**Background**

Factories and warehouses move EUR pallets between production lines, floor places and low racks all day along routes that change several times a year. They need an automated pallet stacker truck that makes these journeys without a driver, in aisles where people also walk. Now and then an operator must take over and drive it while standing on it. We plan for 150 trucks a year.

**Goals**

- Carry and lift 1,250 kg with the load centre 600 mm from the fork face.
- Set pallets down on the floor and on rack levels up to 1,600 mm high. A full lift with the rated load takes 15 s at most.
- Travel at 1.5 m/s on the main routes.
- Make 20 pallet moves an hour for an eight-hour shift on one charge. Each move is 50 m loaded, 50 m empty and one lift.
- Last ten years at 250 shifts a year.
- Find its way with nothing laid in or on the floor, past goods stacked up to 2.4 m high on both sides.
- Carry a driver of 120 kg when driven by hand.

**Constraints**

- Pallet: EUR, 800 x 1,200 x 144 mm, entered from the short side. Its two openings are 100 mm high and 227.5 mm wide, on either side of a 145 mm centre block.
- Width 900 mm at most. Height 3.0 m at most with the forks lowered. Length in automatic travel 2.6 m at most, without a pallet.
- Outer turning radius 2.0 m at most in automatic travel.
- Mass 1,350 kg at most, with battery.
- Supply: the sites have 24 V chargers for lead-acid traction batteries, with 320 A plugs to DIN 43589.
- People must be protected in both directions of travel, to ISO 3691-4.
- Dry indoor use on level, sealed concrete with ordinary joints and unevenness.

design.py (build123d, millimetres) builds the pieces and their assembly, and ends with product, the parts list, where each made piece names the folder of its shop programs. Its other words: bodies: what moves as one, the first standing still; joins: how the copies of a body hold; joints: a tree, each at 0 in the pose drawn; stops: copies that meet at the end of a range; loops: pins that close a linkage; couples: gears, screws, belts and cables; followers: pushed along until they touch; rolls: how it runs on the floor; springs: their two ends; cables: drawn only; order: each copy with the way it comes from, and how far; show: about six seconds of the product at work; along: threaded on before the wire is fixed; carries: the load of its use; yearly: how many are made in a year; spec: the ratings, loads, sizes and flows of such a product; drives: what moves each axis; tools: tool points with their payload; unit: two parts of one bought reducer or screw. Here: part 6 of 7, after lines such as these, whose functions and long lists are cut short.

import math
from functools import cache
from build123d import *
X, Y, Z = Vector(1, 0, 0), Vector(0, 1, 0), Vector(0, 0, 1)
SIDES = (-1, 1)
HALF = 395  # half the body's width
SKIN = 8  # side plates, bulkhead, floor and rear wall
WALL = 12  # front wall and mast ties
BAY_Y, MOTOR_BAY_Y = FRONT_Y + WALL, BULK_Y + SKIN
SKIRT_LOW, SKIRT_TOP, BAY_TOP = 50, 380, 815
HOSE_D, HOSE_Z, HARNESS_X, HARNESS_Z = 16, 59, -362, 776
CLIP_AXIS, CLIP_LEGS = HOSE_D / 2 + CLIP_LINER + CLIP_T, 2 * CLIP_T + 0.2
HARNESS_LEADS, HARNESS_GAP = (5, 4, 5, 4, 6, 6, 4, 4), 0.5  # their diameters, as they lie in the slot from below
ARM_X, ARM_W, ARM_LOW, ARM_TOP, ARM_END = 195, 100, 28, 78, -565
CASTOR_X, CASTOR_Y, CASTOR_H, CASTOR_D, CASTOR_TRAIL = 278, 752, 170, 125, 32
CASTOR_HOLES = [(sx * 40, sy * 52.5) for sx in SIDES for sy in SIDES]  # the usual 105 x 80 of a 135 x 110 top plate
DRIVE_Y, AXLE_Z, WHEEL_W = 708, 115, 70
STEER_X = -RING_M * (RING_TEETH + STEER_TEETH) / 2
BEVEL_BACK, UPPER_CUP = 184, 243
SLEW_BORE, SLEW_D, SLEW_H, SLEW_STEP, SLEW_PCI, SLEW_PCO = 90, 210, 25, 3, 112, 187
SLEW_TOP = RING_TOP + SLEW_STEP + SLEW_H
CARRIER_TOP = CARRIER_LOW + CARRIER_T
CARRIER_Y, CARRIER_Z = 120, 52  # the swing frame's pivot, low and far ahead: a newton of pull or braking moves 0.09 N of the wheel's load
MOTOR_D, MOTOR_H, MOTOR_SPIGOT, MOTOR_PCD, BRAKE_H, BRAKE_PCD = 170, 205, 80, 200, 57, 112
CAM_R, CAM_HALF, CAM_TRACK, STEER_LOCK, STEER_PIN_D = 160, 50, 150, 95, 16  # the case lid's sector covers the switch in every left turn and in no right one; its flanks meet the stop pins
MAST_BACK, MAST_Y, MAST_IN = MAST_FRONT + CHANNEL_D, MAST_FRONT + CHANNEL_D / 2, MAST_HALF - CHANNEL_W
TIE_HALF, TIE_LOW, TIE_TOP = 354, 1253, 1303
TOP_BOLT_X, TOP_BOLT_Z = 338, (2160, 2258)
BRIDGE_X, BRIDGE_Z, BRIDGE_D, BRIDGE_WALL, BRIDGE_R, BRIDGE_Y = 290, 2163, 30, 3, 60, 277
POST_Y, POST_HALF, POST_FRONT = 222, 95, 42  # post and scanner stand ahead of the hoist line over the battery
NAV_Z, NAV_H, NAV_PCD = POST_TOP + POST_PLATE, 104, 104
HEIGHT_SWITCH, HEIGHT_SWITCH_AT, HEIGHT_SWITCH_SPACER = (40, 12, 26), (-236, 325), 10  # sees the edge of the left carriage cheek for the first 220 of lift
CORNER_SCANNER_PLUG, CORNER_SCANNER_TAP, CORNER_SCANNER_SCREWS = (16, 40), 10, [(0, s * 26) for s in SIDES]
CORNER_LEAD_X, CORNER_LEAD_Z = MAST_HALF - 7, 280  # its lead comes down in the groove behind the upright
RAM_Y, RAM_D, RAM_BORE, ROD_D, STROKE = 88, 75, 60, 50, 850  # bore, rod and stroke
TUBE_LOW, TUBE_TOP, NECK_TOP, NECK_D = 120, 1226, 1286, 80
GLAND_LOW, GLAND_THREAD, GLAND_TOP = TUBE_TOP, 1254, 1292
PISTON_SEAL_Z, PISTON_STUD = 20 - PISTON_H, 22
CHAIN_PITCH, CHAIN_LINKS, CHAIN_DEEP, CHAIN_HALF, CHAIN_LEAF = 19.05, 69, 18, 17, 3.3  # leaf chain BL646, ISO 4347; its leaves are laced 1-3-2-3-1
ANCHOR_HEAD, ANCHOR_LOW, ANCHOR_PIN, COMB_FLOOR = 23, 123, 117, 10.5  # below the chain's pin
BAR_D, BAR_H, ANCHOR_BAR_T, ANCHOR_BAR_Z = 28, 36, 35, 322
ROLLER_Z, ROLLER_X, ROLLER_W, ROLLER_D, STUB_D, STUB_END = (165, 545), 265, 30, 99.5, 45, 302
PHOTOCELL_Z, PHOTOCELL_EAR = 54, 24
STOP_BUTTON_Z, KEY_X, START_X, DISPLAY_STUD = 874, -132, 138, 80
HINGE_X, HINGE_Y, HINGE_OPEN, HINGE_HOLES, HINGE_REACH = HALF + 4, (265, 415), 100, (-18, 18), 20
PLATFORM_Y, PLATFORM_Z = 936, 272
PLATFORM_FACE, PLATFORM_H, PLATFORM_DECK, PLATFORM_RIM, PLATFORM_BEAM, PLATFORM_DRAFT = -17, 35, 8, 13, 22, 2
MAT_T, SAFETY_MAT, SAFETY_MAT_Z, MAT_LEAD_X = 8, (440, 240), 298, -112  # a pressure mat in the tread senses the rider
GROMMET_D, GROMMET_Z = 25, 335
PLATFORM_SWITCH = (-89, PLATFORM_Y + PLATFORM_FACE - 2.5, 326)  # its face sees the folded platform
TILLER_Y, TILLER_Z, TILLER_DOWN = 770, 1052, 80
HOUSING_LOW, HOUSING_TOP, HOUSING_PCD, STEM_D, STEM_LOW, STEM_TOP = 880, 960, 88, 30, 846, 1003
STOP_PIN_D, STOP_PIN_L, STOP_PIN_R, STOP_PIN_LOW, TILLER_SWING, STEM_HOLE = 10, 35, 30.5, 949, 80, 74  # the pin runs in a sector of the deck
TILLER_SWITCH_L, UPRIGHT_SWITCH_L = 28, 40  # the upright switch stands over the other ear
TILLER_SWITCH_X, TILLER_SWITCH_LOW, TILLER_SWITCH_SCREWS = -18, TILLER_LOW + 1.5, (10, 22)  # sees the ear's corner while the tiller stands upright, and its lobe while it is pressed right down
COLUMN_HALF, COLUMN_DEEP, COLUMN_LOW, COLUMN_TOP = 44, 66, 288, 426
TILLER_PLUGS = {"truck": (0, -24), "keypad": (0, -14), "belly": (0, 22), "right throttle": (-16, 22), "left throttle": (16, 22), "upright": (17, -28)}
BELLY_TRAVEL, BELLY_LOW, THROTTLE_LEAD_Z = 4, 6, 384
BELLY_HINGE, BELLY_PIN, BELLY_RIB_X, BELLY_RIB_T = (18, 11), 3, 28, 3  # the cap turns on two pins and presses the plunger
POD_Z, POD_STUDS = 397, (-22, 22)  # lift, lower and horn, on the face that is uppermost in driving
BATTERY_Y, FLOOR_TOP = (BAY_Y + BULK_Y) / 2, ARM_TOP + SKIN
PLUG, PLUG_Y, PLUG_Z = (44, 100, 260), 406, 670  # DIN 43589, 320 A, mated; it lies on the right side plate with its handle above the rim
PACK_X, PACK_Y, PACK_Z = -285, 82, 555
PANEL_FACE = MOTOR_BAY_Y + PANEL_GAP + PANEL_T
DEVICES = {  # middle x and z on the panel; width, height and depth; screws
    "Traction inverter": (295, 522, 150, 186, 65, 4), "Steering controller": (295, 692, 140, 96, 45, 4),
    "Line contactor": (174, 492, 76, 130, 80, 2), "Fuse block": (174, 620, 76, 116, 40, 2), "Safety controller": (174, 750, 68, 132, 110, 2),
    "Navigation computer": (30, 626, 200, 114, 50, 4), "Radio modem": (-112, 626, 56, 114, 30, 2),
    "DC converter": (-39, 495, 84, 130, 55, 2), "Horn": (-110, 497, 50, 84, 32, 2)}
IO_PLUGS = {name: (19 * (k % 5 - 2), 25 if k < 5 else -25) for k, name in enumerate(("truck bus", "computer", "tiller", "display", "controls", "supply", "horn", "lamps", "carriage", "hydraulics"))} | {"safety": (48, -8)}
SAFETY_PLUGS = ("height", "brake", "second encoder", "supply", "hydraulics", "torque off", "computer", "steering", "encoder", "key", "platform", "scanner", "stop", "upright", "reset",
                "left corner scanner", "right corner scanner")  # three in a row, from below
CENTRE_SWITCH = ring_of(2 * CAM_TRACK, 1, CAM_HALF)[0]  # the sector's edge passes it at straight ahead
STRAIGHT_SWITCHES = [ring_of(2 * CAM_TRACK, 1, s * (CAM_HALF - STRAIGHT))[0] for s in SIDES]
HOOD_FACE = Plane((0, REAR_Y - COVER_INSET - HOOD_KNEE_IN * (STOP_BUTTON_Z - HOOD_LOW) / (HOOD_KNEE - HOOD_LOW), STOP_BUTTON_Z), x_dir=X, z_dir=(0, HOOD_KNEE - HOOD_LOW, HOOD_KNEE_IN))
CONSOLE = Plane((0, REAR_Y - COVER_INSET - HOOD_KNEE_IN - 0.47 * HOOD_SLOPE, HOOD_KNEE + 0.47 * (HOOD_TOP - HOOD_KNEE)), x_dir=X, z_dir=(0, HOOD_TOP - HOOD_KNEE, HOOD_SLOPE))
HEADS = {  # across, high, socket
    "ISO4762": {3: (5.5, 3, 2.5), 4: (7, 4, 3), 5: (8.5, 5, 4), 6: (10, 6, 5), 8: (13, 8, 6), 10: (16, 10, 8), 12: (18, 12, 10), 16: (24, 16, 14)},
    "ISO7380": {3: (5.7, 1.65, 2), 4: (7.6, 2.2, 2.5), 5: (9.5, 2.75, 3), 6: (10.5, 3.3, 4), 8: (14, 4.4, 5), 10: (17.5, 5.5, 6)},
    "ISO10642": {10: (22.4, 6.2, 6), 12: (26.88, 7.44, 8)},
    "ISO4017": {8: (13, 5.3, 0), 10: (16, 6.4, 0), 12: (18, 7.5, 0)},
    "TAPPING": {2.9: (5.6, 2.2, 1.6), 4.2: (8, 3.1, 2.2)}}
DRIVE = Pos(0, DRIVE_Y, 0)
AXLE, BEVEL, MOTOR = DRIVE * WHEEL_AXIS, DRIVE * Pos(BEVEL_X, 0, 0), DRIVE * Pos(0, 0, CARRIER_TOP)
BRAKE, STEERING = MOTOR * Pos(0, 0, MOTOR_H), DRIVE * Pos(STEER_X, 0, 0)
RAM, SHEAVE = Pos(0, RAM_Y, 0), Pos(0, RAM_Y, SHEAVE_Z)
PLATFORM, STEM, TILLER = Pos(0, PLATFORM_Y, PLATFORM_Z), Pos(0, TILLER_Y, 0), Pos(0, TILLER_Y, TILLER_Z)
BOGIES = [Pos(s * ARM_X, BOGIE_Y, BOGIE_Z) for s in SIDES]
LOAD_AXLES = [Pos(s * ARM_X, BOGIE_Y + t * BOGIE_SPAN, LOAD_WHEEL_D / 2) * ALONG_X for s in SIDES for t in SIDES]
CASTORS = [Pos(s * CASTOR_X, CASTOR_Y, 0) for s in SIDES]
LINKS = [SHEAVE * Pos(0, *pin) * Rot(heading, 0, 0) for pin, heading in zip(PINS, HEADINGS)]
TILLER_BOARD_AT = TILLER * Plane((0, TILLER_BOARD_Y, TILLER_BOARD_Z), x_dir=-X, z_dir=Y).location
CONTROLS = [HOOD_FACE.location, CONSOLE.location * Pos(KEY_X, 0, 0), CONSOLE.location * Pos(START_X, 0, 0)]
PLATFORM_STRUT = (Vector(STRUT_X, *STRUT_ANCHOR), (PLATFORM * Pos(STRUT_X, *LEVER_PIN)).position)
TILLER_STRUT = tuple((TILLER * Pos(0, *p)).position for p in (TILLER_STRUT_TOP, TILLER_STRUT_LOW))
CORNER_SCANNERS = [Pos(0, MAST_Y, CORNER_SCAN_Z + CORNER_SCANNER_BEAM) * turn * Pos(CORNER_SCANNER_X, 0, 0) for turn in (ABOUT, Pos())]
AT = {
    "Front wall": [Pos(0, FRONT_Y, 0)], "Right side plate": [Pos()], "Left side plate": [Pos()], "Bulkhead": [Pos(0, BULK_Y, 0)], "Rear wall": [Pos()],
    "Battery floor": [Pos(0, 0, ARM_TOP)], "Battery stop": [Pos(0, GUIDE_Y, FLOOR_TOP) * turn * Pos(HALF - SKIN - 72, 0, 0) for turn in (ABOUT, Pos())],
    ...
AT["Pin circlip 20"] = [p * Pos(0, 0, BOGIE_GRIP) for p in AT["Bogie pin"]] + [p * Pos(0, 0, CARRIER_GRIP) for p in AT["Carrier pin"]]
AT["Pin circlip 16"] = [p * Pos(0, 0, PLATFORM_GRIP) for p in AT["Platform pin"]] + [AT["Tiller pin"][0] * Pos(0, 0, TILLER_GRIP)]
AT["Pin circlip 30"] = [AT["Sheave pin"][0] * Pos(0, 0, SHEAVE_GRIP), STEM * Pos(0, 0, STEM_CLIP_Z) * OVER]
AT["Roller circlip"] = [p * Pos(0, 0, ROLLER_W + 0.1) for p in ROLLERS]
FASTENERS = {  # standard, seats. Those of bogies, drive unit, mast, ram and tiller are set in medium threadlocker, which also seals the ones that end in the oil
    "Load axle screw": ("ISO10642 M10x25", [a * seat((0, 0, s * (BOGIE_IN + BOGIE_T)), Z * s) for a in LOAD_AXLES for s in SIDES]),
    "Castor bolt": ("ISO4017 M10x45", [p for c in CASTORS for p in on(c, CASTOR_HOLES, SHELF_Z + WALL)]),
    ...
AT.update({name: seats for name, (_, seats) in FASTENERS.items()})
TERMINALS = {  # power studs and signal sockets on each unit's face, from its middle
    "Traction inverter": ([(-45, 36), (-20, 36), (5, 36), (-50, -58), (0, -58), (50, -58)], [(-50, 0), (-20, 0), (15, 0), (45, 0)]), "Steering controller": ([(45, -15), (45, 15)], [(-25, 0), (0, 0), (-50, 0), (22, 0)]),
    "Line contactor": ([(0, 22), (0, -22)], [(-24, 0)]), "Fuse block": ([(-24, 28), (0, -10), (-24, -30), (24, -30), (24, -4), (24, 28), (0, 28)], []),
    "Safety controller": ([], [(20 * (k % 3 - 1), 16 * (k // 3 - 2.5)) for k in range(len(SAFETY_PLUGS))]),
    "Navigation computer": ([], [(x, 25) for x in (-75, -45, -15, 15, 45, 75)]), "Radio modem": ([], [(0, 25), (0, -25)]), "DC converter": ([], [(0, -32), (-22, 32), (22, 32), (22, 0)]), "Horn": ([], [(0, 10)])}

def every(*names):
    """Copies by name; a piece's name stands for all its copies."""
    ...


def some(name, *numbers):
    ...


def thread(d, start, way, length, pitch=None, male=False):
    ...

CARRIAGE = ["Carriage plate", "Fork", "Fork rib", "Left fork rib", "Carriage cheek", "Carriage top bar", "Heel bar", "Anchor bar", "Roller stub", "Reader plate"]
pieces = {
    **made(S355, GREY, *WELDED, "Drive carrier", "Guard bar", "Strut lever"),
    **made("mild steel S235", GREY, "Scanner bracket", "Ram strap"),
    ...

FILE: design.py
for name, planned in (("Ram neck", thread(68, (0, 0, NECK_TOP), -Z, NECK_TOP - GLAND_THREAD - 2, 2)), ("Ram gland", thread(68, (0, 0, NECK_TOP - 4), -Z, NECK_TOP - GLAND_THREAD - 6, 2, True)),
                      ("Piston rod", thread(16, (0, 0, 0), Z, PISTON_STUD + 4)), ("Piston", thread(16, (0, 0, 4), Z, PISTON_STUD - 4, male=True)),
                      ("Chain anchor", thread(16, (0, 0, -ANCHOR_LOW), Z, ANCHOR_LOW - ANCHOR_HEAD - 4, male=True))):
    pieces[name]["threads"] = [planned]

bodies = {
    "chassis": every("Front wall"),
    "carrier": every("Drive carrier", "Steering stop pin", "Carrier bolt", "Carrier arm", "Carrier web", "Carrier tie", "Carrier bush", "Slewing outer ring", "Slewing screw", "Traction motor", "Motor screw", "Brake body", "Brake screw", "Motor encoder reader",
                     *some("Reader screw", 1, 2, 3, 4), "Steering motor", "Gearhead screw", "Steering centre switch", "Steering safety switch", *some("Switch lock nut", *range(1, 7))),
    "gear case": every("Gear case", "Case lid", "Lid dowel", "Lid diamond pin", "Case lid screw", "Lid seal", "Side cover", "Side cover O-ring", "Side cover screw", "Oil plug", "Case breather", "Wheel shaft seal", "Wheel bearing cup",
                       "Cover bearing cup", "Pinion bearing cup", "Bearing cartridge", "Cartridge shim", "Cartridge screw", "Ring gear", "Slewing inner ring", "Ring gear screw"),
    "drive wheel": every("Wheel shaft", "Wheel shaft key", "Wheel hub", "Drive wheel", "Wheel bolt", "Hub washer", "Hub nut", "Wheel bearing cone", "Cover bearing cone", "Crown wheel", "Mesh shim", "Play shim"),
    "bevel shaft": every("Bevel pinion", "Pinion bearing cone", "Pinion spacer", "Pinion shim", "Spur wheel", "Spur wheel key", "Spur wheel nut"),
    "traction rotor": every("Traction rotor", "Motor pinion", "Motor pinion washer", "Motor pinion nut", "Brake disc", "Motor encoder ring"),
    "steering shaft": every("Steering shaft", "Steering pinion", "Steering pinion washer", "Steering pinion screw"),
    **{f"bogie {k}": [*(c for name in ("Bogie plate", "Bogie bush", "Load axle") for c in some(name, 2 * k - 1, 2 * k)),
                      *(c for name in ("Load axle screw", "Load bearing inner ring", "Load wheel spacer") for c in some(name, *range(4 * k - 3, 4 * k + 1)))] for k in (1, 2)},
    **{f"load wheel {k}": [f"Load wheel-{k}", *some("Load bearing outer ring", 2 * k - 1, 2 * k)] for k in (1, 2, 3, 4)},
    **{f"castor {part} {k}": [f"Castor {part}-{k}"] for part in ("fork", "wheel") for k in (1, 2)},
    "piston": every("Piston rod", "Piston", "Stop tube", "Piston seal", "Piston guide ring", "Yoke base", "Yoke cheek", "Yoke screw", "Sheave pin", "Pin circlip 30-1"),
    "sheave": every("Sheave", "Sheave bush"),
    "chain link 0": ["Chain end link-1"], f"chain link {CHAIN_LINKS - 1}": ["Chain end link-2"],
    **{f"chain link {k}": some("Chain inner leaves", k, k + 1) if k % 2 else some("Chain pin link", k // 2) for k in range(1, CHAIN_LINKS - 1)},
    "carriage": every(*CARRIAGE, "Side pad", "Side pad shim", "Mast roller inner ring", "Roller circlip", "Height encoder reader", "Height reader screw", "Pallet photocell", "Photocell screw", "Chain anchor-2", "Anchor nut-2", "Anchor lock nut-2", "Anchor pin-2"),
    **{f"mast roller {k}": [f"Mast roller-{k}"] for k in (1, 2, 3, 4)},
    "navigation head": every("Navigation scanner head"),
    "battery lid": every("Battery lid", "Lid hinge moving leaf", "Battery lid screw", "Battery lid nut"),
    "stop button": every("Emergency stop head"),
    "platform": every("Platform", "Platform mat", "Safety mat", "Platform bush", "Strut lever", "Lever screw", "Strut eye spacer-2", "Shoulder screw-2"),
    "platform strut": ["Gas spring tube-1"], "platform strut rod": ["Gas spring rod-1"],
    "tiller stem": every("Tiller stem", "Stem stop pin", "Tiller encoder ring", "Encoder set screw", "Pin circlip 30-2", "Tiller ear", "Plain tiller ear", "Tiller bush", "Strut dowel"),
    "tiller": every("Tiller arm", "Tiller cheek", "Grip bar", "Data plate", "Tiller switch", "Upright switch", "Tiller switch screw", "Tiller pin", "Pin circlip 16-3", "Strut spacer", "Strut bolt", "Strut nut", "Head rear shell", "Head front shell", "Grip", "Grip sleeve", "Thumb throttle", "Keypad",
                    "Belly switch", "Lift pod", "Lift pod nut", "Tiller board", "Tiller board screw", "Head arm screw", "Head screw"),
    "tiller strut": ["Gas spring tube-2"], "tiller strut rod": ["Gas spring rod-2"],
    "belly button": every("Belly button", "Belly pin"), "belly plunger": every("Belly switch plunger"),
}


def joined(how, first, *others):
    """One copy to each of the others."""
    return [[*every(first), other, how] for other in every(*others)]


def paired(how, first, second):
    """The copies of one piece shared out evenly among those of another."""
    a, b = every(first), every(second)
    return [[copy, b[k * len(b) // len(a)], how] for k, copy in enumerate(a)]


PIVOT_PINS = ("Bogie pin", "Carrier pin", "Platform pin", "Tiller pin", "Sheave pin")
SIDE_PLATES = ("Left side plate-1", "Right side plate-1")
EARS = ("Tiller ear", "Plain tiller ear")
# Welds are MAG fillets, made in a fixture. Each fork's blade is butt-welded to the carriage plate right through its bevel; the root is ground out, sealed from below and ground flush,
# and the seam is crack-tested: 82 MPa under the rated load in a joint of FAT 71, or 1.3 million full lifts.
# Below it each leg is bevelled from outside and its rib from the arm's side. The two welds meet between them, with the root ground out before the second, and are ground flush: 115 MPa, or 470,000 full lifts.
# At both knees of each fork the legs are butt-welded right through from both sides, up to the relief, and ground flush.
joins = [
    *joined("weld", "Front wall", *SIDE_PLATES, "Support arm", "Battery floor", "Foot plate"), *joined("weld", "Bulkhead", *SIDE_PLATES, "Battery floor", "Support arm", "Cover strip"),
    *joined("weld", "Rear wall", *SIDE_PLATES, "Spring ledge", "Platform cheek", "Platform stop", "Guard strut"), *joined("weld", "Strut post", "Castor shelf-2"), *joined("weld", "Foot plate", "Support arm", "Arm cheek"), *joined("weld", "Battery floor", "Battery stop"),
    *[[f"{name}-{k + 1}", plate, "weld"] for name in ("Rubbing strip", "Castor shelf", "Battery stop") for k, plate in enumerate(SIDE_PLATES)], *paired("weld", "Arm cheek", "Support arm"),
    *joined("weld", "Lower tie", "Upright"), *joined("weld", "Middle tie", "Upright", "Lamp bracket", "Ram saddle"), *paired("weld", "Guard tab", "Upright"), *paired("weld", "Top lug", "Upright"), *paired("weld", "Scanner shelf", "Upright"),
    *joined("weld", "Bridge tube", "Top plate", "Post base"), *joined("weld", "Encoder arm", "Top plate-2"), *joined("weld", "Post", "Post foot", "Post gusset", "Scanner flange"), *joined("weld", "Post foot", "Post gusset"),
    *joined("weld", "Carriage plate", "Fork", "Fork rib", "Left fork rib", "Carriage cheek", "Heel bar", "Anchor bar"), *paired("weld", "Fork rib", "Fork"), *paired("weld", "Left fork rib", "Fork"), *paired("weld", "Roller stub", "Carriage cheek"),
    *[join for bar in ("Carriage top bar", "Heel bar", "Anchor bar") for join in joined("weld", bar, "Carriage cheek")], *joined("weld", "Reader plate", "Carriage cheek-2"),
    *[join for plate in ("Support back", "Tiller deck", "Cover stay") for join in joined("weld", plate, "Support gusset")], *joined("weld", "Reader tab", "Support gusset-2"),
    *joined("weld", "Carrier web", "Carrier arm"), *joined("weld", "Carrier tie", "Carrier arm"), *joined("weld", "Ram neck", "Anchor lug"),
    *joined("weld", "Ram tube", "Ram foot", "Ram neck"), *joined("weld", "Yoke base", "Yoke cheek"), *joined("weld", "Tiller stem", *EARS), *joined("weld", "Tiller arm", "Tiller cheek", "Grip bar", "Strut spacer"),
    # Bought bushes, seals, spring pins, the pinion's cones and the motor's encoder ring are drawn at their fitted sizes, without their oversize
    *[join for first, second in (("Bogie bush", "Bogie plate"), ("Load bearing outer ring", "Load wheel"), ("Carrier bush", "Carrier arm"), ("Stem bush", "Tiller housing"), *zip(every("Tiller bush"), EARS),
                                 ("Platform bush", "Platform"), ("Sheave bush", "Sheave"), ("Side pad", "Roller stub"), ("Pinion bearing cup", "Bearing cartridge"), ("Pinion bearing cone", "Bevel pinion"),
                                 ("Cover bearing cup", "Side cover"), ("Lid seal", "Case lid"), ("Rod wiper", "Ram gland"), ("Piston seal", "Piston"), ("Motor encoder ring", "Traction rotor"), ("Belly pin", "Belly button"), ("Grip sleeve", "Grip"),
                                 ("Spur wheel", "Bevel pinion"), ("Steering stop pin", "Drive carrier"), ("Anchor pin", "Chain anchor")) for join in paired("press", first, second)],
    *joined("press", "Gear case", "Wheel bearing cup", "Wheel shaft seal", "Lid dowel", "Lid diamond pin"), *joined("press", "Wheel shaft", "Wheel bearing cone", "Cover bearing cone", "Wheel hub", "Crown wheel"),
    *joined("press", "Tiller stem", "Stem stop pin"), *joined("press", "Strut dowel", *EARS), *joined("rests", "Stop tube", "Piston"),
    *joined("glue", "Platform", "Platform mat", "Safety mat"), *joined("glue", "Tiller arm", "Data plate"), *joined("glue", "Mast guard", "Name sheet"), *joined("glue", "Head rear shell", "Keypad"),
    *[[pin, lug, "press"] for pin, lug in zip(every(*PIVOT_PINS), (*some("Arm cheek", 2, 3), *some("Carrier lug", 1, 2), *some("Platform cheek", 2, 3), "Tiller cheek-1", "Yoke cheek-1"))],
    *[[clip, pin, "snap"] for clip, pin in zip(every("Pin circlip 20", "Pin circlip 16", "Pin circlip 30", "Roller circlip"), every(*PIVOT_PINS, "Tiller stem", "Roller stub"))],
    *joined("snap", "Grommet", "Rear wall"), *joined("snap", "Front wall", "Front wall grommet"), *joined("snap", "Bulkhead", "Bulkhead grommet"),
    *joined("clamp", "Ram strap", "Ram neck"), *paired("clamp", "Thumb throttle", "Grip"), *joined("tie", "Post", "Cable tie"), *joined("rests", "Battery", "Battery floor"),
]


def joint(name, kind, on_body, moves, at, axis, **more):
    return {"name": name, "type": kind, "on": on_body, "moves": moves, "at": list(at.position if isinstance(at, Location) else at), "axis": list(axis), **more}


def strut_joints(name, on_body, ends):
    top, low = ends
    spare = 205 - (low - top).length
    return [joint(name, "hinge", on_body, name, top, X), joint(f"{name} stroke", "slide", name, f"{name} rod", low, (low - top).normalized(), range=[spare - 60, spare])]


SPRING_DOWN, SPRING_UP = -1.2, 0.46  # the carrier meets the ledge, and the pillars' shoulders
BELLY_TURN = 9.55  # the cap's front rim meets the shell
BOGIE_ROCK = 4.9
joints = [
    joint("suspension", "hinge", "chassis", "carrier", (0, CARRIER_Y, CARRIER_Z), X, range=[SPRING_DOWN, SPRING_UP]),
    joint("steering", "hinge", "carrier", "gear case", DRIVE * Pos(0, 0, SLEW_TOP - SLEW_H / 2), Z, range=[-STEER_LOCK, STEER_LOCK]),
    joint("traction", "hinge", "gear case", "drive wheel", AXLE, X),
    joint("bevel shaft", "hinge", "gear case", "bevel shaft", BEVEL * Pos(0, 0, UPPER_CUP), Z),
    joint("traction rotor", "hinge", "gear case", "traction rotor", MOTOR, Z),  # its bearings are in the motor on the carrier, on the same axis
    joint("steering shaft", "hinge", "carrier", "steering shaft", STEERING * Pos(0, 0, CARRIER_TOP), Z),
    *[joint(f"bogie {k}", "hinge", "chassis", f"bogie {k}", at, X, range=[-BOGIE_ROCK, BOGIE_ROCK], holds_by="load") for k, at in enumerate(BOGIES, 1)],
    *[joint(f"load wheel {k}", "hinge", f"bogie {(k + 1) // 2}", f"load wheel {k}", at, X) for k, at in enumerate(LOAD_AXLES, 1)],
    *[joint(f"castor swivel {k}", "hinge", "chassis", f"castor fork {k}", at * Pos(0, 0, CASTOR_H - 12), Z) for k, at in enumerate(CASTORS, 1)],
    *[joint(f"castor wheel {k}", "hinge", f"castor fork {k}", f"castor wheel {k}", at, X) for k, at in enumerate(AT["Castor wheel"], 1)],
    joint("ram", "slide", "chassis", "piston", RAM * Pos(0, 0, GLAND_LOW), Z, range=[0, STROKE]),
    joint("sheave", "hinge", "piston", "sheave", SHEAVE, X),
    joint("lift", "slide", "chassis", "carriage", (0, MAST_Y, sum(ROLLER_Z) / 2), Z, range=[0, 2 * STROKE]),  # the ram's ends stop it; the stop screws only catch a chain that is set too short
    *[joint(f"mast roller {k}", "hinge", "carriage", f"mast roller {k}", at * Pos(0, 0, ROLLER_W / 2), X) for k, at in enumerate(ROLLERS, 1)],
    joint("navigation head", "hinge", "chassis", "navigation head", AT["Navigation scanner head"][0], Z),
    joint("battery lid", "hinge", "chassis", "battery lid", (HINGE_X, sum(HINGE_Y) / 2, BAY_TOP), Y, range=[0, HINGE_OPEN], holds_by="hand"),
    joint("stop button", "slide", "chassis", "stop button", CONTROLS[0], -HOOD_FACE.z_dir, range=[0, 5], holds_by=["Emergency stop body-1", "Emergency stop head-1"]),
    joint("platform", "hinge", "chassis", "platform", PLATFORM, -X, range=[0, 90], holds_by=["Gas spring tube-1", "Gas spring rod-1"]),
    *strut_joints("platform strut", "chassis", PLATFORM_STRUT),
    joint("tiller swivel", "hinge", "chassis", "tiller stem", STEM * Pos(0, 0, (HOUSING_LOW + HOUSING_TOP) / 2), Z, range=[-TILLER_SWING, TILLER_SWING], holds_by="hand"),
    joint("tiller pitch", "hinge", "tiller stem", "tiller", TILLER, -X, range=[0, TILLER_DOWN], holds_by=["Gas spring tube-2", "Gas spring rod-2"]),
    *strut_joints("tiller strut", "tiller", TILLER_STRUT),
    joint("belly button", "hinge", "tiller", "belly button", BELLY[0] * Pos(0, *BELLY_HINGE), X, range=[0, BELLY_TURN], holds_by=["Belly switch-1", "Belly switch plunger-1"]),
    joint("belly plunger", "slide", "tiller", "belly plunger", BELLY[0], -Z, range=[0, BELLY_TRAVEL]),
    *[joint(f"chain link {k}", "hinge", f"chain link {k - 1}" if k else "chassis", f"chain link {k}", at, X, range=[-40, 40], limp=True) for k, at in enumerate(LINKS)],
]
stops = [{"joint": name, "at": at, "between": every(a, b)} for name, at, a, b in (
    ("suspension", SPRING_DOWN, "Drive carrier", "Spring ledge"), ("suspension", SPRING_UP, "Drive carrier", "Spring pillar-1"),
    *[("steering", s * STEER_LOCK, "Case lid", f"Steering stop pin-{k}") for k, s in enumerate(SIDES, 1)],
    ("belly button", 0, "Belly button", "Head rear shell"), ("belly button", BELLY_TURN, "Belly button", "Head front shell"),
    *[(f"bogie {k}", s * BOGIE_ROCK, f"Bogie plate-{2 * k}", f"Support arm-{k}") for k in (1, 2) for s in SIDES],
    ("ram", 0, "Yoke base", "Ram gland"), ("ram", STROKE, "Stop tube", "Ram gland"),
    ("battery lid", 0, "Battery lid", "Left side plate"), ("battery lid", HINGE_OPEN, "Lid hinge moving leaf-1", "Lid hinge fixed leaf-1"),
    *[("platform", at, "Platform", "Platform stop-1") for at in (0, 90)], *[("tiller swivel", s * TILLER_SWING, "Stem stop pin", "Tiller deck") for s in SIDES],
    *[("tiller pitch", at, "Tiller arm", "Tiller ear-1") for at in (0, TILLER_DOWN)])]


def put(way, travel, *names):
    """A step for each copy, from one side."""
    return [{"put": [copy], "from": list(way), "travel": travel} for copy in every(*names)]


def together(way, travel, *names):
    return [{"put": every(*names), "from": list(way), "travel": travel}]


def fit(*names, back=False, travel=None):
    """Fasteners, pins and rings along their own axes; those that come from one side share a step."""
    steps = []
    for name in names:
        ways = {}
        for copy in every(name):
            piece, _, number = copy.rpartition("-")
            place = AT[piece][int(number) - 1]
            ways.setdefault(tuple(round(v, 4) * (-1 if back else 1) for v in (place * Pos(0, 0, 1)).position - place.position), []).append(copy)
        size = FASTENERS[piece][0].rpartition("x")[2] if piece in FASTENERS and FASTENERS[piece][0].split()[0] in HEADS else 12
        steps += [{"put": copies, "from": list(way), "travel": travel or float(size) + 2} for way, copies in ways.items()]
    return steps


def group(name, first, *steps):
    return [{"group": name, "steps": [{"put": every(*first) if isinstance(first, tuple) else every(first)}, *[step for some_steps in steps for step in some_steps]]}]


def outward(travel, name, first=1):
    """A left and a right copy, each from its own side."""
    return put(-X, travel, f"{name}-{first}") + put(X, travel, f"{name}-{first + 1}")


def bogie_steps(k):
    steps = []
    for w in (2 * k - 1, 2 * k):
        rings = [[f"Load bearing {ring} ring-{n}" for ring in ("outer", "inner")] for n in (2 * w - 1, 2 * w)]
        steps += group(f"load wheel {w}", f"Load wheel-{w}", together(-X, 20, *rings[0]), together(X, 20, *rings[1]), put(X, 90, f"Load axle-{w}"), outward(10, "Load wheel spacer", 2 * w - 1))
    return steps + group(f"bogie {k}", f"Bogie plate-{2 * k - 1}", put(X, 20, f"@load wheel {2 * k - 1}", f"@load wheel {2 * k}", f"Bogie plate-{2 * k}"),
                         fit(*some("Load axle screw", *range(4 * k - 3, 4 * k + 1))), outward(15, "Bogie bush", 2 * k - 1)) \
        + put(Z, 70, f"@bogie {k}") + fit(f"Bogie pin-{k}", back=True, travel=145) + fit(f"Pin circlip 20-{k}")


def anchor_steps(k):
    return group(f"anchor {k}", f"Chain anchor-{k}", put(-Z, 90, f"Anchor lock nut-{k}")) + put(Z, 95, f"@anchor {k}") + put(-Z, 55, f"Anchor nut-{k}") + put(X, 26, f"Anchor pin-{k}")


order = [
    # Chassis weldment
    {"put": every("Battery floor")}, *put(-Z, 60, "Support arm", "Arm cheek"), *put(Z, 60, "Front wall", "Foot plate"), *put(Y, 30, "Bulkhead"), *put(-X, 30, SIDE_PLATES[0]), *put(X, 30, SIDE_PLATES[1]),
    *put(-X, 80, "Battery stop-2"), *put(X, 80, "Battery stop-1"), *put(Y, 30, "Rear wall", "Cover strip", "Platform cheek", "Platform stop", "Guard strut"), *put(Z, 30, "Castor shelf", "Strut post"), *put(-Y, 30, "Spring ledge"), *outward(20, "Rubbing strip"),
    # Running gear
    *bogie_steps(1), *bogie_steps(2),
    *[step for k in (3, 2, 1, 6, 5, 4) for step in put(-Z, 140, f"Castor shim-{k}")],
    *[step for k in (1, 2) for step in together(-Z, 140, f"Castor plate-{k}", f"Castor fork-{k}", f"Castor wheel-{k}")], *fit("Castor bolt"),
    *[{"put": [nut], "path": [[0, 0, -20], [0.4 * x, 0, 0], [0, 0, -140]]} for nut, (x, _) in zip(every("Castor nut"), 2 * CASTOR_HOLES)],
    # The hose's clips, and the drive unit
    *[step for k, way in enumerate((-Z, -Z, Y, Y), 1) for step in together(way, 20, f"Hose clip-{k}", f"Hose clip liner-{k}")], *fit("Hose clip screw"),
    *group("wheel shaft", "Wheel shaft", put(Y, 10, "Wheel shaft key-2"), put(-X, 90, "Mesh shim", "Wheel bearing cone")),
    *group("pinion shaft", "Bevel pinion", put(Z, 120, "Pinion bearing cone-1", "Pinion spacer", "Pinion shim")),
    *group("cartridge", "Bearing cartridge", put(-Z, 20, "Pinion bearing cup-1"), put(Z, 20, "Pinion bearing cup-2"), put(-Z, 120, "@pinion shaft"), put(Z, 60, "Pinion bearing cone-2"), put(X, 10, "Spur wheel key")),
    *group("side cover", "Side cover", put(-X, 20, "Cover bearing cup", "Side cover O-ring"), fit("Oil plug-1")),
    *group("swing frame", "Carrier web", put(-X, 20, "Carrier arm-1"), put(Z, 20, "Carrier tie"), put(X, 20, "Carrier arm-2"), fit("Carrier bush", travel=25), put(Z, 50, "Carrier lug"),
           fit("Carrier pin", back=True, travel=62), fit(*some("Pin circlip 20", 3, 4))),
    *put(-Z, 400, "@swing frame"), *fit("Carrier lug bolt"),
    *group("carrier", "Drive carrier", put(-Z, 25, "Steering stop pin"), put(Z, 70, "Steering centre switch", "Steering safety switch"), fit(*some("Switch lock nut", *range(1, 7)), travel=45)),
    *group("steering motor", ("Steering motor", "Steering shaft")),
    *group("traction motor", ("Traction motor", "Traction rotor"), put(-Z, 45, "Motor pinion"), fit("Motor pinion washer", "Motor pinion nut"), together(Z, 80, "Brake body", "Brake disc"), fit("Brake screw"),
           put(Z, 25, "Motor encoder ring", "Motor encoder reader"), fit(*some("Reader screw", 1, 2, 3, 4))),
    *group("drive unit", "Gear case", put(X, 140, "Wheel shaft seal", "Wheel bearing cup"), put(X, 200, "@wheel shaft"), put(Z, 150, "Cartridge shim", "@cartridge"), fit("Cartridge screw"), put(Z, 50, "Spur wheel"), fit("Spur wheel nut"),
           put(X, 55, "Crown wheel", "Play shim", "Cover bearing cone", "@side cover"), fit("Side cover screw"), put(Y, 10, "Wheel shaft key-1"), put(-X, 60, "Wheel hub"), fit("Hub washer", "Hub nut", travel=22),
           put(-X, 90, "Drive wheel"), fit("Wheel bolt"), put(Z, 20, "Lid dowel", "Lid diamond pin", "Case lid"), fit("Case lid screw", "Case breather"), put(Z, 20, "Lid seal", "Ring gear"), together(Z, 20, "Slewing inner ring", "Slewing outer ring"),
           fit("Ring gear screw"), put(Z, 20, "@carrier"), fit("Slewing screw"), put(Z, 150, "@traction motor"), fit("Motor screw"), put(Z, 80, "@steering motor"), fit("Gearhead screw"),
           put(-Z, 30, "Steering pinion"), fit("Steering pinion washer", "Steering pinion screw")),
    *put(Z, 820, "@drive unit"), *fit("Carrier bolt"), *put(Z, 65, "Pillar stud"), *fit("Pillar lock nut", travel=16),
    *put(Z, 240, "Drive spring"), *put(Z, 280, "Spring pillar"), *fit("Pillar washer", "Pillar nut", travel=100),  # the nuts tension the springs, and let them off again
    # Power pack and electrics
    *put(Y, 20, "Front wall grommet", "Bulkhead grommet"), *put(Z, 600, "Hydraulic power pack"), *fit("Power pack bolt"),
    *group("panel", "Electric panel", put(Y, 20, *DEVICES), fit("Device screw", "Board standoff"), put(Y, 20, "Interface board"), fit("Interface board screw")),
    *together(Y, 15, "Panel spacer"), *put(Z, 400, "@panel"), *put(Y, 100, "Panel bolt"), *put(-X, 20, "Battery plug"), *fit("Plug screw", travel=45),
    # Mast, ram and carriage
    *group("mast", "Lower tie", put(-Y, 20, "Upright"), put(Y, 20, "Middle tie", "Guard tab"), outward(20, "Top lug"), outward(20, "Scanner shelf"), put(-Y, 20, "Lamp bracket", "Ram saddle")),
    {"put": ["@mast"], "path": [[0, 0, 20], [0, -60, 0]]}, *fit("Mast washer", "Mast bolt"), *put(-Y, 20, "Height switch spacer", "Height switch"), *fit("Height switch screw"),
    *group("gland", "Ram gland", [{"put": every("Rod guide ring"), "in_place": "wound"}], put(Z, 20, "Rod wiper")),
    *group("piston", "Piston", put(-Z, 25, "Piston seal"), [{"put": every("Piston guide ring"), "in_place": "wound"}], put(Z, 25, "Piston rod"), put(Z, 1060, "Stop tube"), put(Z, 80, "@gland")),
    *group("yoke", "Yoke base", outward(20, "Yoke cheek")), *group("sheave", "Sheave", put(X, 50, "Sheave bush")),
    *group("ram", "Ram tube", put(-Z, 20, "Ram foot"), put(Z, 120, "Ram neck"), put(Y, 50, "Anchor lug"), fit("Bleed plug", "Ram breather"), put(Z, 1150, "@piston"), put(Z, 20, "@yoke"), fit("Yoke screw"), anchor_steps(1)),
    {"put": ["@ram"], "path": [[0, 0, 21], [0, -250, 0]]}, *put(-Y, 80, "Ram strap"), *fit("Strap bolt"), *put(-Z, 20, "Port elbow"),
    *group("carriage", "Carriage plate", put(-Y, 20, "Fork"), put(-Z, 50, "Fork rib", "Left fork rib"), put(Y, 40, "Heel bar", "Anchor bar", "Carriage cheek"), put(-Y, 20, "Carriage top bar"), put(-X, 20, "Reader plate"),
           fit("Roller stub"), [step for k in (1, 2, 3, 4) for step in together(X * SIDES[k > 2], 40, f"Mast roller-{k}", f"Mast roller inner ring-{k}")], fit("Roller circlip", "Side pad shim", "Side pad"),
           put(Y, 30, "Pallet photocell"), fit("Photocell screw"), anchor_steps(2)),
    *put(Z, 2350, "@carriage"), *fit("Lift stop screw"), *put(Z, 110, "@sheave"), *fit("Sheave pin", back=True, travel=75), *fit("Pin circlip 30-1"),
    {"put": every("Chain end link", "Chain pin link", "Chain inner leaves"), "in_place": "threaded"},  # the anchor pins go in last, but are drawn as one with the end links
    *put(Y, 30, "Mast guard", "Name sheet"), *fit("Guard washer", "Guard screw"),
    # Automation on the mast
    *[step for k, s in enumerate(SIDES, 1)
      for step in together(X * s, 80, f"Corner safety scanner-{k}", f"Corner safety scanner window-{k}") + put(Z, 50, *some("Corner scanner screw", 2 * k - 1, 2 * k))],
    *group("bridge", "Bridge tube", put(-Y, 20, "Top plate", "Encoder arm"), put(Z, 20, "Post base")), *put(Y, 30, "@bridge"), *fit("Bridge bolt"),
    *group("post", "Post foot", put(Z, 20, "Post", "Post gusset", "Scanner flange")), *put(Z, 20, "@post"), *put(Z, 18, "Post bolt"), *fit("Post jack nut", "Post jack screw"),
    *together(Z, 20, "Navigation scanner", "Navigation scanner head"), *fit("Navigation scanner screw"), {"put": every("Cable tie"), "in_place": "tied"},
    *put(-Y, 60, "Height encoder rod"), *fit("Encoder rod screw"), *put(-Y, 40, "Height encoder reader"), *fit("Height reader screw"), *put(-Y, 30, "Antenna"), *fit("Antenna screw"), *outward(20, "Amber lamp"), *fit("Lamp screw"),
    # Tiller
    *group("tiller stem", "Tiller stem", put(Z, 20, *EARS), outward(20, "Tiller bush"), together(Z, 70, "Gas spring tube-2", "Gas spring rod-2"), put(X, 65, "Strut dowel"), put(-Z, 25, "Stem stop pin")),
    *group("support", "Support back", put(Y, 20, "Support gusset", "Cover stay"), put(Z, 20, "Tiller deck"), put(-X, 20, "Reader tab"), put(-Z, 20, "Tiller housing"), fit("Housing screw"),
           put(-Z, 26, "Stem bush-1"), put(Z, 30, "Stem bush-2"), put(Z, 12, "Tiller encoder reader"), fit(*some("Reader screw", 5, 6)),
           put(Z, 125, "@tiller stem"), put(-Z, 185, "Pin circlip 30-2", "Tiller encoder ring"), fit("Encoder set screw")),
    *put(Z, 200, "@support"), *fit("Support bolt"),
    *group("top cover", "Top cover", together(HOOD_FACE.z_dir, 55, "Emergency stop body", "Emergency stop head"), put(CONSOLE.z_dir, 50, "Key switch", "Start button", "Display"), fit("Panel nut", back=True, travel=45), fit("Display nut")),
    *put(Z, 430, "@top cover"), *fit("Top cover washer", "Top cover screw"),
    *group("tiller arm", "Tiller arm", put(-Z, 40, "Tiller cheek"), put(X, 200, "Grip bar"), outward(45, "Strut spacer"), put(-Z, 90, "Tiller switch", "Upright switch"), fit("Tiller switch screw"), put(Y, 10, "Data plate")),
    *put(Z, 250, "@tiller arm"), *fit("Tiller pin", back=True, travel=95), *fit("Pin circlip 16-3"),

    *fit("Strut bolt", "Strut nut"),
    *[step for k in (1, 2) for step in group(f"grip {k}", f"Grip-{k}", put(X * -SIDES[k - 1], 150, f"Grip sleeve-{k}", f"Thumb throttle-{k}"))],
    *group("front shell", "Head front shell", put(-Y, 20, "Lift pod"), fit("Lift pod nut"), put(Y, 20, "Tiller board"), fit("Tiller board screw"), together(Y, 30, "Belly switch", "Belly switch plunger")),
    *put(-X, 45, "@grip 1"), *put(X, 45, "@grip 2"), *put(-Y, 70, "@front shell"), *put(Y, 40, "Head rear shell"), *fit("Head arm screw", "Head screw", travel=45), *put(Y, 10, "Keypad"), *put(Z, 20, "Belly button"), *fit("Belly pin", travel=20),
    # Covers, floor scanner, platform, battery
    *together(Y, 220, "Gas spring tube-1", "Gas spring rod-1"), *put(Z, 20, "Strut eye spacer-1"), *fit("Shoulder screw-1", travel=29),
    *put(Y, 50, "Platform switch"), *fit(*some("Switch lock nut", 7, 8), travel=20),
    *put(Y, 420, "Motor cover"), *fit("Motor cover screw"),
    *put(Y, 20, "Grommet", "Antistatic strap", "Scanner bracket"), *fit("Antistatic strap screw", "Scanner bracket screw"), *together(Y, 60, "Safety scanner", "Safety scanner window"), *fit("Safety scanner screw"),
    *put(Y, 230, "Guard bar"), *fit("Guard bar bolt", "Guard strut screw"),
    *group("platform", "Platform", outward(25, "Platform bush"), put(-Y, 20, "Platform mat", "Safety mat", "Strut lever"), fit("Lever screw")),
    *put(Y, 80, "@platform"), *fit("Platform pin", back=True, travel=50), *fit(*some("Pin circlip 16", 1, 2)),
    *put(-Z, 20, "Strut eye spacer-2"), *fit("Shoulder screw-2", travel=29),
    *put(Z, 820, "Battery"), *put(Z, 60, "Lid guide"), *fit("Lid guide screw"),
    *group("battery lid", "Battery lid", [step for k in (1, 2) for step in together(X, 20, f"Lid hinge fixed leaf-{k}", f"Lid hinge moving leaf-{k}")], fit("Battery lid screw", "Battery lid nut")),
    *put(Z, 100, "@battery lid"), *fit("Hinge screw"),
]


def cable(d, finish, *way, body="chassis"):
    """Straight runs and bends of three diameters through the given corners. A body's name holds for the corners after it."""
    spots = []
    for item in way:
        body, spots = (item, spots) if isinstance(item, str) else (body, spots + [(body, Vector(item))])
    ways = [(b - a).normalized() for (_, a), (_, b) in zip(spots, spots[1:])]
    through = [(*spots[0], ways[0])]
    for (on_body, corner), first, second in zip(spots[1:], ways, ways[1:]):
        reach = 3.1 * d * math.tan(math.radians(first.get_angle(second)) / 2)
        through += [(on_body, corner - first * reach, first), (on_body, corner + second * reach, second)][reach < 0.1:]
    through.append((*spots[-1], ways[-1]))
    return {"d": d, "finish": finish, "through": [[on_body, [round(v, 2) for v in point], [round(v, 4) for v in heading]] for on_body, point, heading in through]}


def terminal(name, k):
    """The tip of a unit's stud or socket; the studs count first."""
    x, z, _, _, deep, _ = DEVICES[name]
    dx, dz = sum(TERMINALS[name], [])[k]
    return Vector(x + dx, PANEL_FACE + deep + 10, z + dz)


def socket(name):
    return (AT["Interface board"][0] * Pos(*IO_PLUGS[name], 1.6)).position


def tiller_socket(name):
    return (TILLER_BOARD_AT * Pos(*TILLER_PLUGS[name], 1.6)).position


def out(point, y):
    """From a terminal straight out to the lane at y."""
    return [point, Vector(point.X, y, point.Z)]


def back(point, y):
    return out(point, y)[::-1]


def link(d, finish, first, second, y, *between):
    return cable(d, finish, *out(first, y), *[(x, y, z) for x, z in between], *back(second, y))


def control(place, depth):
    """Out of the back of a control in the top cover, and down."""
    end, bend = ((place * Pos(0, 0, -z)).position for z in (depth, depth + 18))
    return [end, bend]


def to_mast(start, k, y, x):
    """The k-th lead of the mast harness: over the pump motor, along the side plate, clear of the battery's hook, and out behind the left upright to x."""
    rows = [d + HARNESS_GAP for d in HARNESS_LEADS]
    z, lane = HARNESS_Z + (sum(rows[:k]) - sum(rows[k + 1:])) / 2, 658 + 7 * k
    return [*out(start, y), (start.X, y, lane), (-185, y, lane), (-225, y, z), (HARNESS_X, y, z), (HARNESS_X, BEHIND_MAST, z), (x, BEHIND_MAST, z)]


def to_corner(side):
    """Out of the groove behind an upright, and down into the corner scanner's plug."""
    plug = (CORNER_SCANNERS[side > 0] * Pos(0, 0, CORNER_SCANNER_PLUG[1])).position
    return [(side * CORNER_LEAD_X, BEHIND_MAST, CORNER_LEAD_Z), (plug.X, BEHIND_MAST, CORNER_LEAD_Z), (plug.X, plug.Y, CORNER_LEAD_Z), plug]


def above(switch, z):
    """Over one of the switches in the drive carrier."""
    return (DRIVE * Pos(*switch, z)).position


# Supply: battery 24 V 375 Ah, plug 320 A, fuse 300 A and line contactor 400 A, on 70 mm2. Behind the contactor, on 35 mm2: the traction inverter (115 A rated, 250 A peak; motor, motor encoder)
# and, on a 200 A fuse, the pump (145 A at the rated load, 170 A at the relief valve, some 600 A for 0.1 s as it starts, by its own contactor); on 6 mm2 and a 40 A fuse the steering controller
# (15 A rated, 50 A peak; steering motor and its encoder, centre switch, tiller encoder). While the pump runs the inverter is held to 115 A: 300 A together at the most, and 470 A only for a moment.
# Ahead of the contactor a 15 A fuse feeds the DC converter, on 2.5 mm2, and the key switch. In "off" all is dead. In "manual" and "automatic" the key enables the converter and feeds the key inputs
# of inverter and steering controller, which keep their encoders counting and precharge their capacitors before the contactor closes.
# The converter gives 24 V 8.3 A (200 W) to the navigation computer with radio and navigation scanner (28 W), the interface board with lamps, horn, tiller, display and carriage (19 W) and lowering
# valve (24 W) or pump contactor (12 W), and the safety controller (6 W) with floor scanner (17 W), two corner scanners (12 W), safety switches (3 W), brake (31 W) and line contactor (15 W): 155 W at the most.
# The interface board switches lamps and horn, and the minus leads of lowering valve and pump contactor. Their only plus comes through the board's "safety" plug, over two force-guided
# relay contacts in series in the safety controller. The board reads that plus, key, and feeds tiller board (throttles, keypad, belly and tiller switches), lift pod, display and height reader on CAN.
# In manual, the tiller switch brakes the truck at both ends of the tiller's travel.
# The safety controller reads stop button, floor scanner, both corner scanners, key, reset button, the contactor's mirror contact, both readers of the motor encoder, and on two channels each the platform switch,
# the safety mat, the upright switch, the height switch and both steering safety switches. It allows
# - automatic travel only with the platform folded and the tiller upright, and manual travel only with the platform folded or a rider on its mat;
# - 1.5 m/s only with the forks under 220 of lift and the wheel within 10 degrees of straight ahead, 0.7 m/s in curves, and 0.3 m/s with the forks higher;
# - in automatic no more than 0.3 m/s toward the forks, and that only while the corner scanners' protective fields are clear: together 1100 wide, and to 400 beyond the pallet's end.
#   The forks travel at 190 of lift, where both look under them and their load; a carriage or pallet that hangs too low stands in the fields and stops the truck. The encoder's readers give the direction;
# - entry into a pallet on the floor only once those fields have shown the way clear to within 180 of it, and for 1330 of travel at the most (ISO 3691-4). For this the forks are lowered,
#   and the corner scanners change to fields that guard both flanks and leave out what the carriage plate shades.
# Each corner scanner has a port of its own, and one lead in the mast harness for its supply, both tested outputs, the warning output and the choice of field.
# The controller passes the limit and the warning fields to the computer, which slows down. In automatic it picks the scanners' fields by direction, speed and the computer's request; in manual it mutes all three.
# A protective field, a broken interlock or too high a speed takes the inverter's torque off and opens the plus leads of brake (1.3 A), lowering valve (1 A) and pump contactor, while the
# steering stays powered. The stop button also drops the line contactor, which closes again only on the reset button, and not if it has stuck.
# With the forks above 220 the controller first has the computer brake the truck through the inverter, at 0.5 m/s2; torque, brake and line contactor follow at standstill,
# or at once if the motor encoder's readers show that the speed hasn't begun to fall so within 0.1 s. Lowering valve and pump contactor never wait.
POSITIVE, NEGATIVE, SHEATH, GREY_SHEATH = "red rubber", "black rubber", "#1e2022 plastic", "#8a8f92 plastic"
BEHIND_MAST = MAST_BACK + WALL / 2
INVERTER, STEER_DRIVER, CONTACTOR, FUSE, SAFETY_SOCKETS, COMPUTER, RADIO, CONVERTER = ([terminal(name, k) for k in range(len(sum(TERMINALS[name], [])))] for name in list(DEVICES)[:8])
GUARDIAN, (CONVERTER_IN, ENABLE, *CONVERTER_OUT) = dict(zip(SAFETY_PLUGS, SAFETY_SOCKETS)), CONVERTER
HOSE_Y, HOSE_UNDER = MOTOR_BAY_Y + CLIP_AXIS, ARM_TOP - CLIP_AXIS
PLUG_LEAD_X = HALF - SKIN - 27
LOOP_X, LOOP_TOP, LOOP_Y = -153, 1428, (150, 50)
LOOP = ["piston", (LOOP_X, LOOP_Y[0], LOOP_TOP), (LOOP_X, LOOP_Y[1], LOOP_TOP), "carriage"]
cables = [
    # Power
    *[cable(15, finish, (267, post, FLOOR_TOP + 605), (267, post, 850), (PLUG_LEAD_X, y, 850), (PLUG_LEAD_X, y, PLUG_Z + PLUG[2] / 2))
      for finish, post, y in ((POSITIVE, BATTERY_Y + 34, PLUG_Y - 17), (NEGATIVE, BATTERY_Y + 102, PLUG_Y + 17))],
    cable(15, POSITIVE, (PLUG_LEAD_X, PLUG_Y - 17, PLUG_Z - PLUG[2] / 2), (PLUG_LEAD_X, PLUG_Y - 17, 377), (PLUG_LEAD_X, 700, 377), (PLUG_LEAD_X, 700, 600), (300, 690, 745), (FUSE[0].X, 680, 745), *back(FUSE[0], 680)),
    cable(15, NEGATIVE, (PLUG_LEAD_X, PLUG_Y + 17, PLUG_Z - PLUG[2] / 2), (PLUG_LEAD_X, PLUG_Y + 17, 396), (PLUG_LEAD_X, 530, 396), (INVERTER[5].X, 650, 345), *back(INVERTER[5], 650)),
    link(15, POSITIVE, FUSE[1], CONTACTOR[0], 642), link(11, POSITIVE, CONTACTOR[1], INVERTER[3], 632), link(11, POSITIVE, CONTACTOR[1] + X * 4, FUSE[3], 664),
    *[cable(11, NEGATIVE, *out(INVERTER[k], y), "carrier", (MOTOR_D / 2 + 26, y, INVERTER[k].Z)) for k, y in enumerate((DRIVE_Y - 26, DRIVE_Y, DRIVE_Y + 26))],
    *[cable(11, finish, *out(start, y), (start.X, y, 722), (PACK_X + x + 110, y, 722), (PACK_X + x, y, 705), (PACK_X + x, 673, 705)) for finish, start, y, x in ((POSITIVE, FUSE[4], 805, -14), (NEGATIVE, INVERTER[4], 785, 14))],
    link(6, POSITIVE, FUSE[5], STEER_DRIVER[0], 604), cable(6, NEGATIVE, *out(STEER_DRIVER[1], 604), (381, 604, 707), (381, 604, 464), INVERTER[5] + X * 5 + Y * 4),
    cable(9, SHEATH, *out(STEER_DRIVER[4], 600), (245, 600, 628), (230, 604, 590), (130, 600, 566), (STEER_X, 600, 582), "carrier", (STEER_X, DRIVE_Y - 52, 582)),
    cable(HOSE_D, NEGATIVE, (-201, 598, PACK_Z), (-150, 598, PACK_Z), (-150, 598, 420), (0, 600, 420), (0, HOSE_Y, 420), (0, HOSE_Y, 205), (0, HOSE_Y + 18, 63), (0, 370, HOSE_UNDER),
          (0, 205, HOSE_UNDER), (0, 150, HOSE_Z), (0, RAM_Y + 40, HOSE_Z)),
    # Drive unit
    cable(5, SHEATH, *out(GUARDIAN["brake"] + X * 4, 696), (120, 696, 710), (120, 686, 635), "carrier", (60, 686, 635)), link(4, SHEATH, GUARDIAN["torque off"], INVERTER[6], 645, (222, 726), (222, 600)),
    cable(5, GREY_SHEATH, *out(INVERTER[7], 668), (275, 668, 590), (222, DRIVE_Y, 660), "carrier", (90, DRIVE_Y, 660), (46, DRIVE_Y, 656)), link(4, GREY_SHEATH, INVERTER[7] + X * 5, GUARDIAN["encoder"], 654, (280, 742)),
    cable(5, GREY_SHEATH, *out(GUARDIAN["second encoder"], 706), (150, 750, 690), "carrier", (-76, 750, 690), (-76, DRIVE_Y, 656), (-46, DRIVE_Y, 656)),
    *[cable(4, SHEATH, *out(GUARDIAN["steering"] + X * 4 * s, 648), (200 + 4 * s, 685, 722), (238 + 4 * s, y, 722), (238 + 4 * s, y, 446), "carrier", above(switch, 446), above(switch, CARRIER_TOP + 22))
      for s, y, switch in zip(SIDES, (752, 772), STRAIGHT_SWITCHES)],
    cable(4, SHEATH, *out(STEER_DRIVER[2], 760), (270, 760, 470), "carrier", (CENTRE_SWITCH[0], 790, 470), above(CENTRE_SWITCH, 470), above(CENTRE_SWITCH, CARRIER_TOP + 22)),
    cable(4, SHEATH, *out(STEER_DRIVER[3], 745), (295, 745, 760), (62, TILLER_Y - 32, 760), (62, TILLER_Y - 32, 862), (62, TILLER_Y, 862), (46, TILLER_Y, 862)),
    # Control supply, through the key switch, and buses
    cable(4, POSITIVE, *out(FUSE[2], 592), (8, 592, 590), (8, 592, 716), (KEY_X + 4, 822, 734), *control(CONTROLS[1] * Pos(4, 0, 0), 40)[::-1]),
    cable(4, POSITIVE, *control(CONTROLS[1] * Pos(-4, 0, 0), 40), (KEY_X - 4, 822, 740), (ENABLE.X, 610, 740), *back(ENABLE, 610)),
    link(4, POSITIVE, ENABLE + Z * 4, INVERTER[9], 613, (110, 546), (300, 546)), link(4, POSITIVE, INVERTER[9] + X * 5, STEER_DRIVER[5], 596),
    cable(5, POSITIVE, *out(FUSE[2] - Z * 4, 574), (126, 574, 560), (126, 592, 450), (0, 592, 450), *back(CONVERTER_IN + X * 5, 592)), link(5, NEGATIVE, INVERTER[4] - Z * 5, CONVERTER_IN - X * 5, 602, (255, 438), (-10, 438)),
    link(4, SHEATH, CONVERTER_OUT[0] + X * 4, socket("supply"), 588), link(4, SHEATH, CONVERTER_OUT[0] - X * 4, COMPUTER[0], 584),
    cable(4, SHEATH, *out(CONVERTER_OUT[1], 608), (124, 608, 495), (124, 650, 560), (124, 640, 726), *back(GUARDIAN["supply"], 640)),
    link(5, GREY_SHEATH, socket("truck bus"), INVERTER[8], 620, (215, 536), (280, 536)), link(5, GREY_SHEATH, INVERTER[8] + X * 5, STEER_DRIVER[3] + X * 5, 597),
    link(5, GREY_SHEATH, socket("computer"), COMPUTER[5], 582), link(5, GREY_SHEATH, COMPUTER[1], RADIO[1], 588),
    link(4, SHEATH, socket("horn"), terminal("Horn", 0), 562, (85, 436), (-110, 436)),
    cable(5, SHEATH, *out(socket("hydraulics"), 585), (-192, 585, 475), (-192, 720, 475), (-310, 720, PACK_Z), (-310, 678, PACK_Z)),
    cable(4, SHEATH, (-310, 678, PACK_Z + 10), (-310, 700, PACK_Z + 10), (PACK_X, 700, 678), (PACK_X, 663, 678)),
    # Stop circuit and controls
    cable(5, "#f2d21e plastic", *control(CONTROLS[0], 47), (0, 826, 774), *back(GUARDIAN["stop"], 680)),
    link(5, SHEATH, GUARDIAN["brake"] - X * 4, CONTACTOR[2], 652, (134, 680), (134, 520)),
    cable(4, SHEATH, *out(GUARDIAN["hydraulics"], 662), (116, 662, 726), (116, 634, 520), (116, 572, 492), *back(socket("safety"), 572)),
    link(5, GREY_SHEATH, GUARDIAN["computer"], COMPUTER[3], 642, (45, 742)),
    cable(4, SHEATH, Vector(PLATFORM_SWITCH) - Y * 45, Vector(PLATFORM_SWITCH) - Y * 59, (-55, 860, GROMMET_Z), (201, 860, GROMMET_Z), (201, 846, 758), *back(GUARDIAN["platform"] - X * 4, 730)),
    cable(4, SHEATH, *[(PLATFORM * Pos(*p)).position for p in ((MAT_LEAD_X, PLATFORM_FACE - 4, SAFETY_MAT_Z - SAFETY_MAT[1] / 2), (MAT_LEAD_X, PLATFORM_FACE - 4, 22), (MAT_LEAD_X, 0, 0), (MAT_LEAD_X + 22, 0, 0))],
          "chassis", (-30, PLATFORM_Y, PLATFORM_Z), (0, 918, GROMMET_Z - 5.5), (0, 880, GROMMET_Z - 5.5), (30, 881, GROMMET_Z), (201, 881, GROMMET_Z), (207, 858, 766), (180, 730, 766), *back(GUARDIAN["platform"] + X * 4, 690), body="platform"),
    *[cable(6, SHEATH, (s * 26, 986, 271), (s * 26, 986, GROMMET_Z), (s * 4, 930, GROMMET_Z), (s * 4, 869.5 + 3.5 * s, GROMMET_Z), (218 - 6 * s, 869.5 + 3.5 * s, GROMMET_Z), (218 - 6 * s, 850, 758 + 4 * s), (194 + 5 * s, 720, 758 + 4 * s),
            *back(GUARDIAN["scanner"] + X * 5 * s, 660)) for s in SIDES],
    cable(4, SHEATH, *to_mast(GUARDIAN["height"], 1, 638, -282), (-282, BEHIND_MAST, 732), (-135, BEHIND_MAST, 732), (-135, 157, 700), (-135, 157, HEIGHT_SWITCH_AT[1]), (-190, 144, HEIGHT_SWITCH_AT[1]),
          (HEIGHT_SWITCH_AT[0] + HEIGHT_SWITCH[0] / 2, 144, HEIGHT_SWITCH_AT[1])),
    cable(5, SHEATH, *out(GUARDIAN["left corner scanner"], 658), *to_mast(GUARDIAN["left corner scanner"] - X * 40, 0, 626, -CORNER_LEAD_X)[1:], *to_corner(-1)),
    cable(5, SHEATH, *out(GUARDIAN["right corner scanner"], 670), *to_mast(GUARDIAN["right corner scanner"] - X * 68, 2, 652, -282)[1:],  # it crosses the mast on the lower tie's edge
          *[(x, BEHIND_MAST, z) for x, z in ((-255, 739), (-125, 739), (-85, 689), (146, 689), (180, 721), (220, 721), (254, 689), (CORNER_LEAD_X, 689))], *to_corner(1)),
    cable(4, SHEATH, *control(CONTROLS[1], 40), (KEY_X, 828, 728), (24, 608, 728), *back(socket("controls") - X * 3, 608)),
    cable(4, SHEATH, *control(CONTROLS[2], 40), (START_X, 828, 735), (31, 602, 735), *back(socket("controls") + X * 3, 602)),
    cable(4, SHEATH, *control(CONTROLS[1] * Pos(0, 4, 0), 40), (KEY_X, 816, 758), *back(GUARDIAN["key"], 720)),
    cable(4, SHEATH, *control(CONTROLS[2] * Pos(4, 0, 0), 40), (START_X + 4, 822, 774), *back(GUARDIAN["reset"], 720)),
    cable(5, GREY_SHEATH, *control(CONSOLE.location, 16), (47, 845, 880), (47, 835, 742), (47, 612, 742), *back(socket("display"), 612)),
    # Tiller
    cable(6, SHEATH, *out(socket("tiller"), 604), (66, 604, 722), (0, TILLER_Y, 722), "tiller stem", (0, TILLER_Y, 1008), (0, TILLER_Y - 15, 1032), (0, TILLER_Y - 15, TILLER_Z + 6), "tiller", (0, TILLER_Y - 15, 1105), (24, TILLER_Y + 16, 1185),
          (24, TILLER_Y + 16, 1262), (0, TILLER_Y + 16, 1312), *back(tiller_socket("truck"), TILLER_Y + 16)),
    cable(3, SHEATH, *[(TILLER_SWITCH_X, TILLER_Y + y, TILLER_Z + TILLER_SWITCH_LOW + z) for y, z in ((-17, TILLER_SWITCH_L), (-17, 50), (16, 100))], *back(tiller_socket("upright"), TILLER_Y + 16), body="tiller"),
    cable(3, SHEATH, *out(GUARDIAN["upright"], 700), (110, 730, 766), (0, TILLER_Y - 4.8, 766), "tiller stem", (0, TILLER_Y - 4.8, 1006), (0, TILLER_Y - 20, 1029), (0, TILLER_Y - 20, TILLER_Z + 6), "tiller", (0, TILLER_Y - 20, 1103), (-2, TILLER_Y - 20, 1152),
          *[(-TILLER_SWITCH_X, TILLER_Y - 17, z) for z in (1152, TILLER_Z + TILLER_SWITCH_LOW + UPRIGHT_SWITCH_L)]),
    *[cable(2.5, SHEATH, (s * 46, TILLER_Y, TILLER_Z + THROTTLE_LEAD_Z), (s * 16, TILLER_Y, TILLER_Z + THROTTLE_LEAD_Z), *back(tiller_socket(f"{side} throttle"), TILLER_Y), body="tiller") for s, side in zip(SIDES, ("left", "right"))],
    cable(2.5, SHEATH, (0, TILLER_Y, TILLER_Z + COLUMN_TOP - 26), *back(tiller_socket("belly"), TILLER_Y), body="tiller"),
    cable(3, SHEATH, *[(x, TILLER_Y + y, TILLER_Z + z) for x, y, z in ((0, -COLUMN_DEEP / 2, POD_Z - 6), (0, -20, POD_Z - 6), (8, 9, 372), (8, 9, 330))], *back(tiller_socket("truck") + X * 3, TILLER_Y + 9), body="tiller"),
    cable(0.5, "#c8a040 plastic", *out(Vector(0, TILLER_Y + COLUMN_DEEP / 2, TILLER_Z + 306), TILLER_Y + 22), *back(tiller_socket("keypad"), TILLER_Y + 22), body="tiller"),
    # Mast
    cable(6, SHEATH, *to_mast(socket("carriage"), 4, 578, -232), (-232, BEHIND_MAST, 1120), (LOOP_X, LOOP_Y[0], 1225), *LOOP, (LOOP_X, LOOP_Y[1], 300), (-120, 21, 245), (120, 21, 245), (200, 60, 300), (200, 108, 420), (200, 108, 455)),
    cable(16, SHEATH, (LOOP_X, LOOP_Y[0], TIE_LOW), *LOOP, (LOOP_X, LOOP_Y[1], ANCHOR_BAR_Z + ANCHOR_BAR_T)),  # the carrier's links are drawn as a sleeve
    cable(4, SHEATH, (192, 100, 455), (192, 60, 400), (170, 50, 380), (170, 50, 106), (120, 22, 106), (0, 22, 106), (0, 22, PHOTOCELL_Z + 16), body="carriage"),
    cable(6, "white plastic", *to_mast(COMPUTER[2], 5, 584, -242), (-242, BEHIND_MAST, 1150), (-244, 154, 1230), (-244, 154, 2090), (-205, 158, 2200), (-105, 166, 2240), (-35.2, POST_Y, 2290), (-35.2, POST_Y, 2492),
          (-105, POST_Y, 2512), (-105, POST_Y, NAV_Z + 26)),
    cable(4, SHEATH, *to_mast(RADIO[0], 6, 564, -252), (-252, BEHIND_MAST, 1150), (-252, 154, 1230), (-252, 154, 2050),  # its spare length lies in a loop at the post's foot
          *[(x, BEHIND_MAST, z) for x, z in ((-235, 2075), (-158, 2082), (-150, 2140), (-119, 2195), (-80, 2228), (0, 2246), (80, 2228), (126, BRIDGE_Z), (248, BRIDGE_Z), (248, 2135), (364, 2135))],
          (364, 128, 2135), (364, 128, 2170), (TOP_BOLT_X + 11, 128, 2170)),
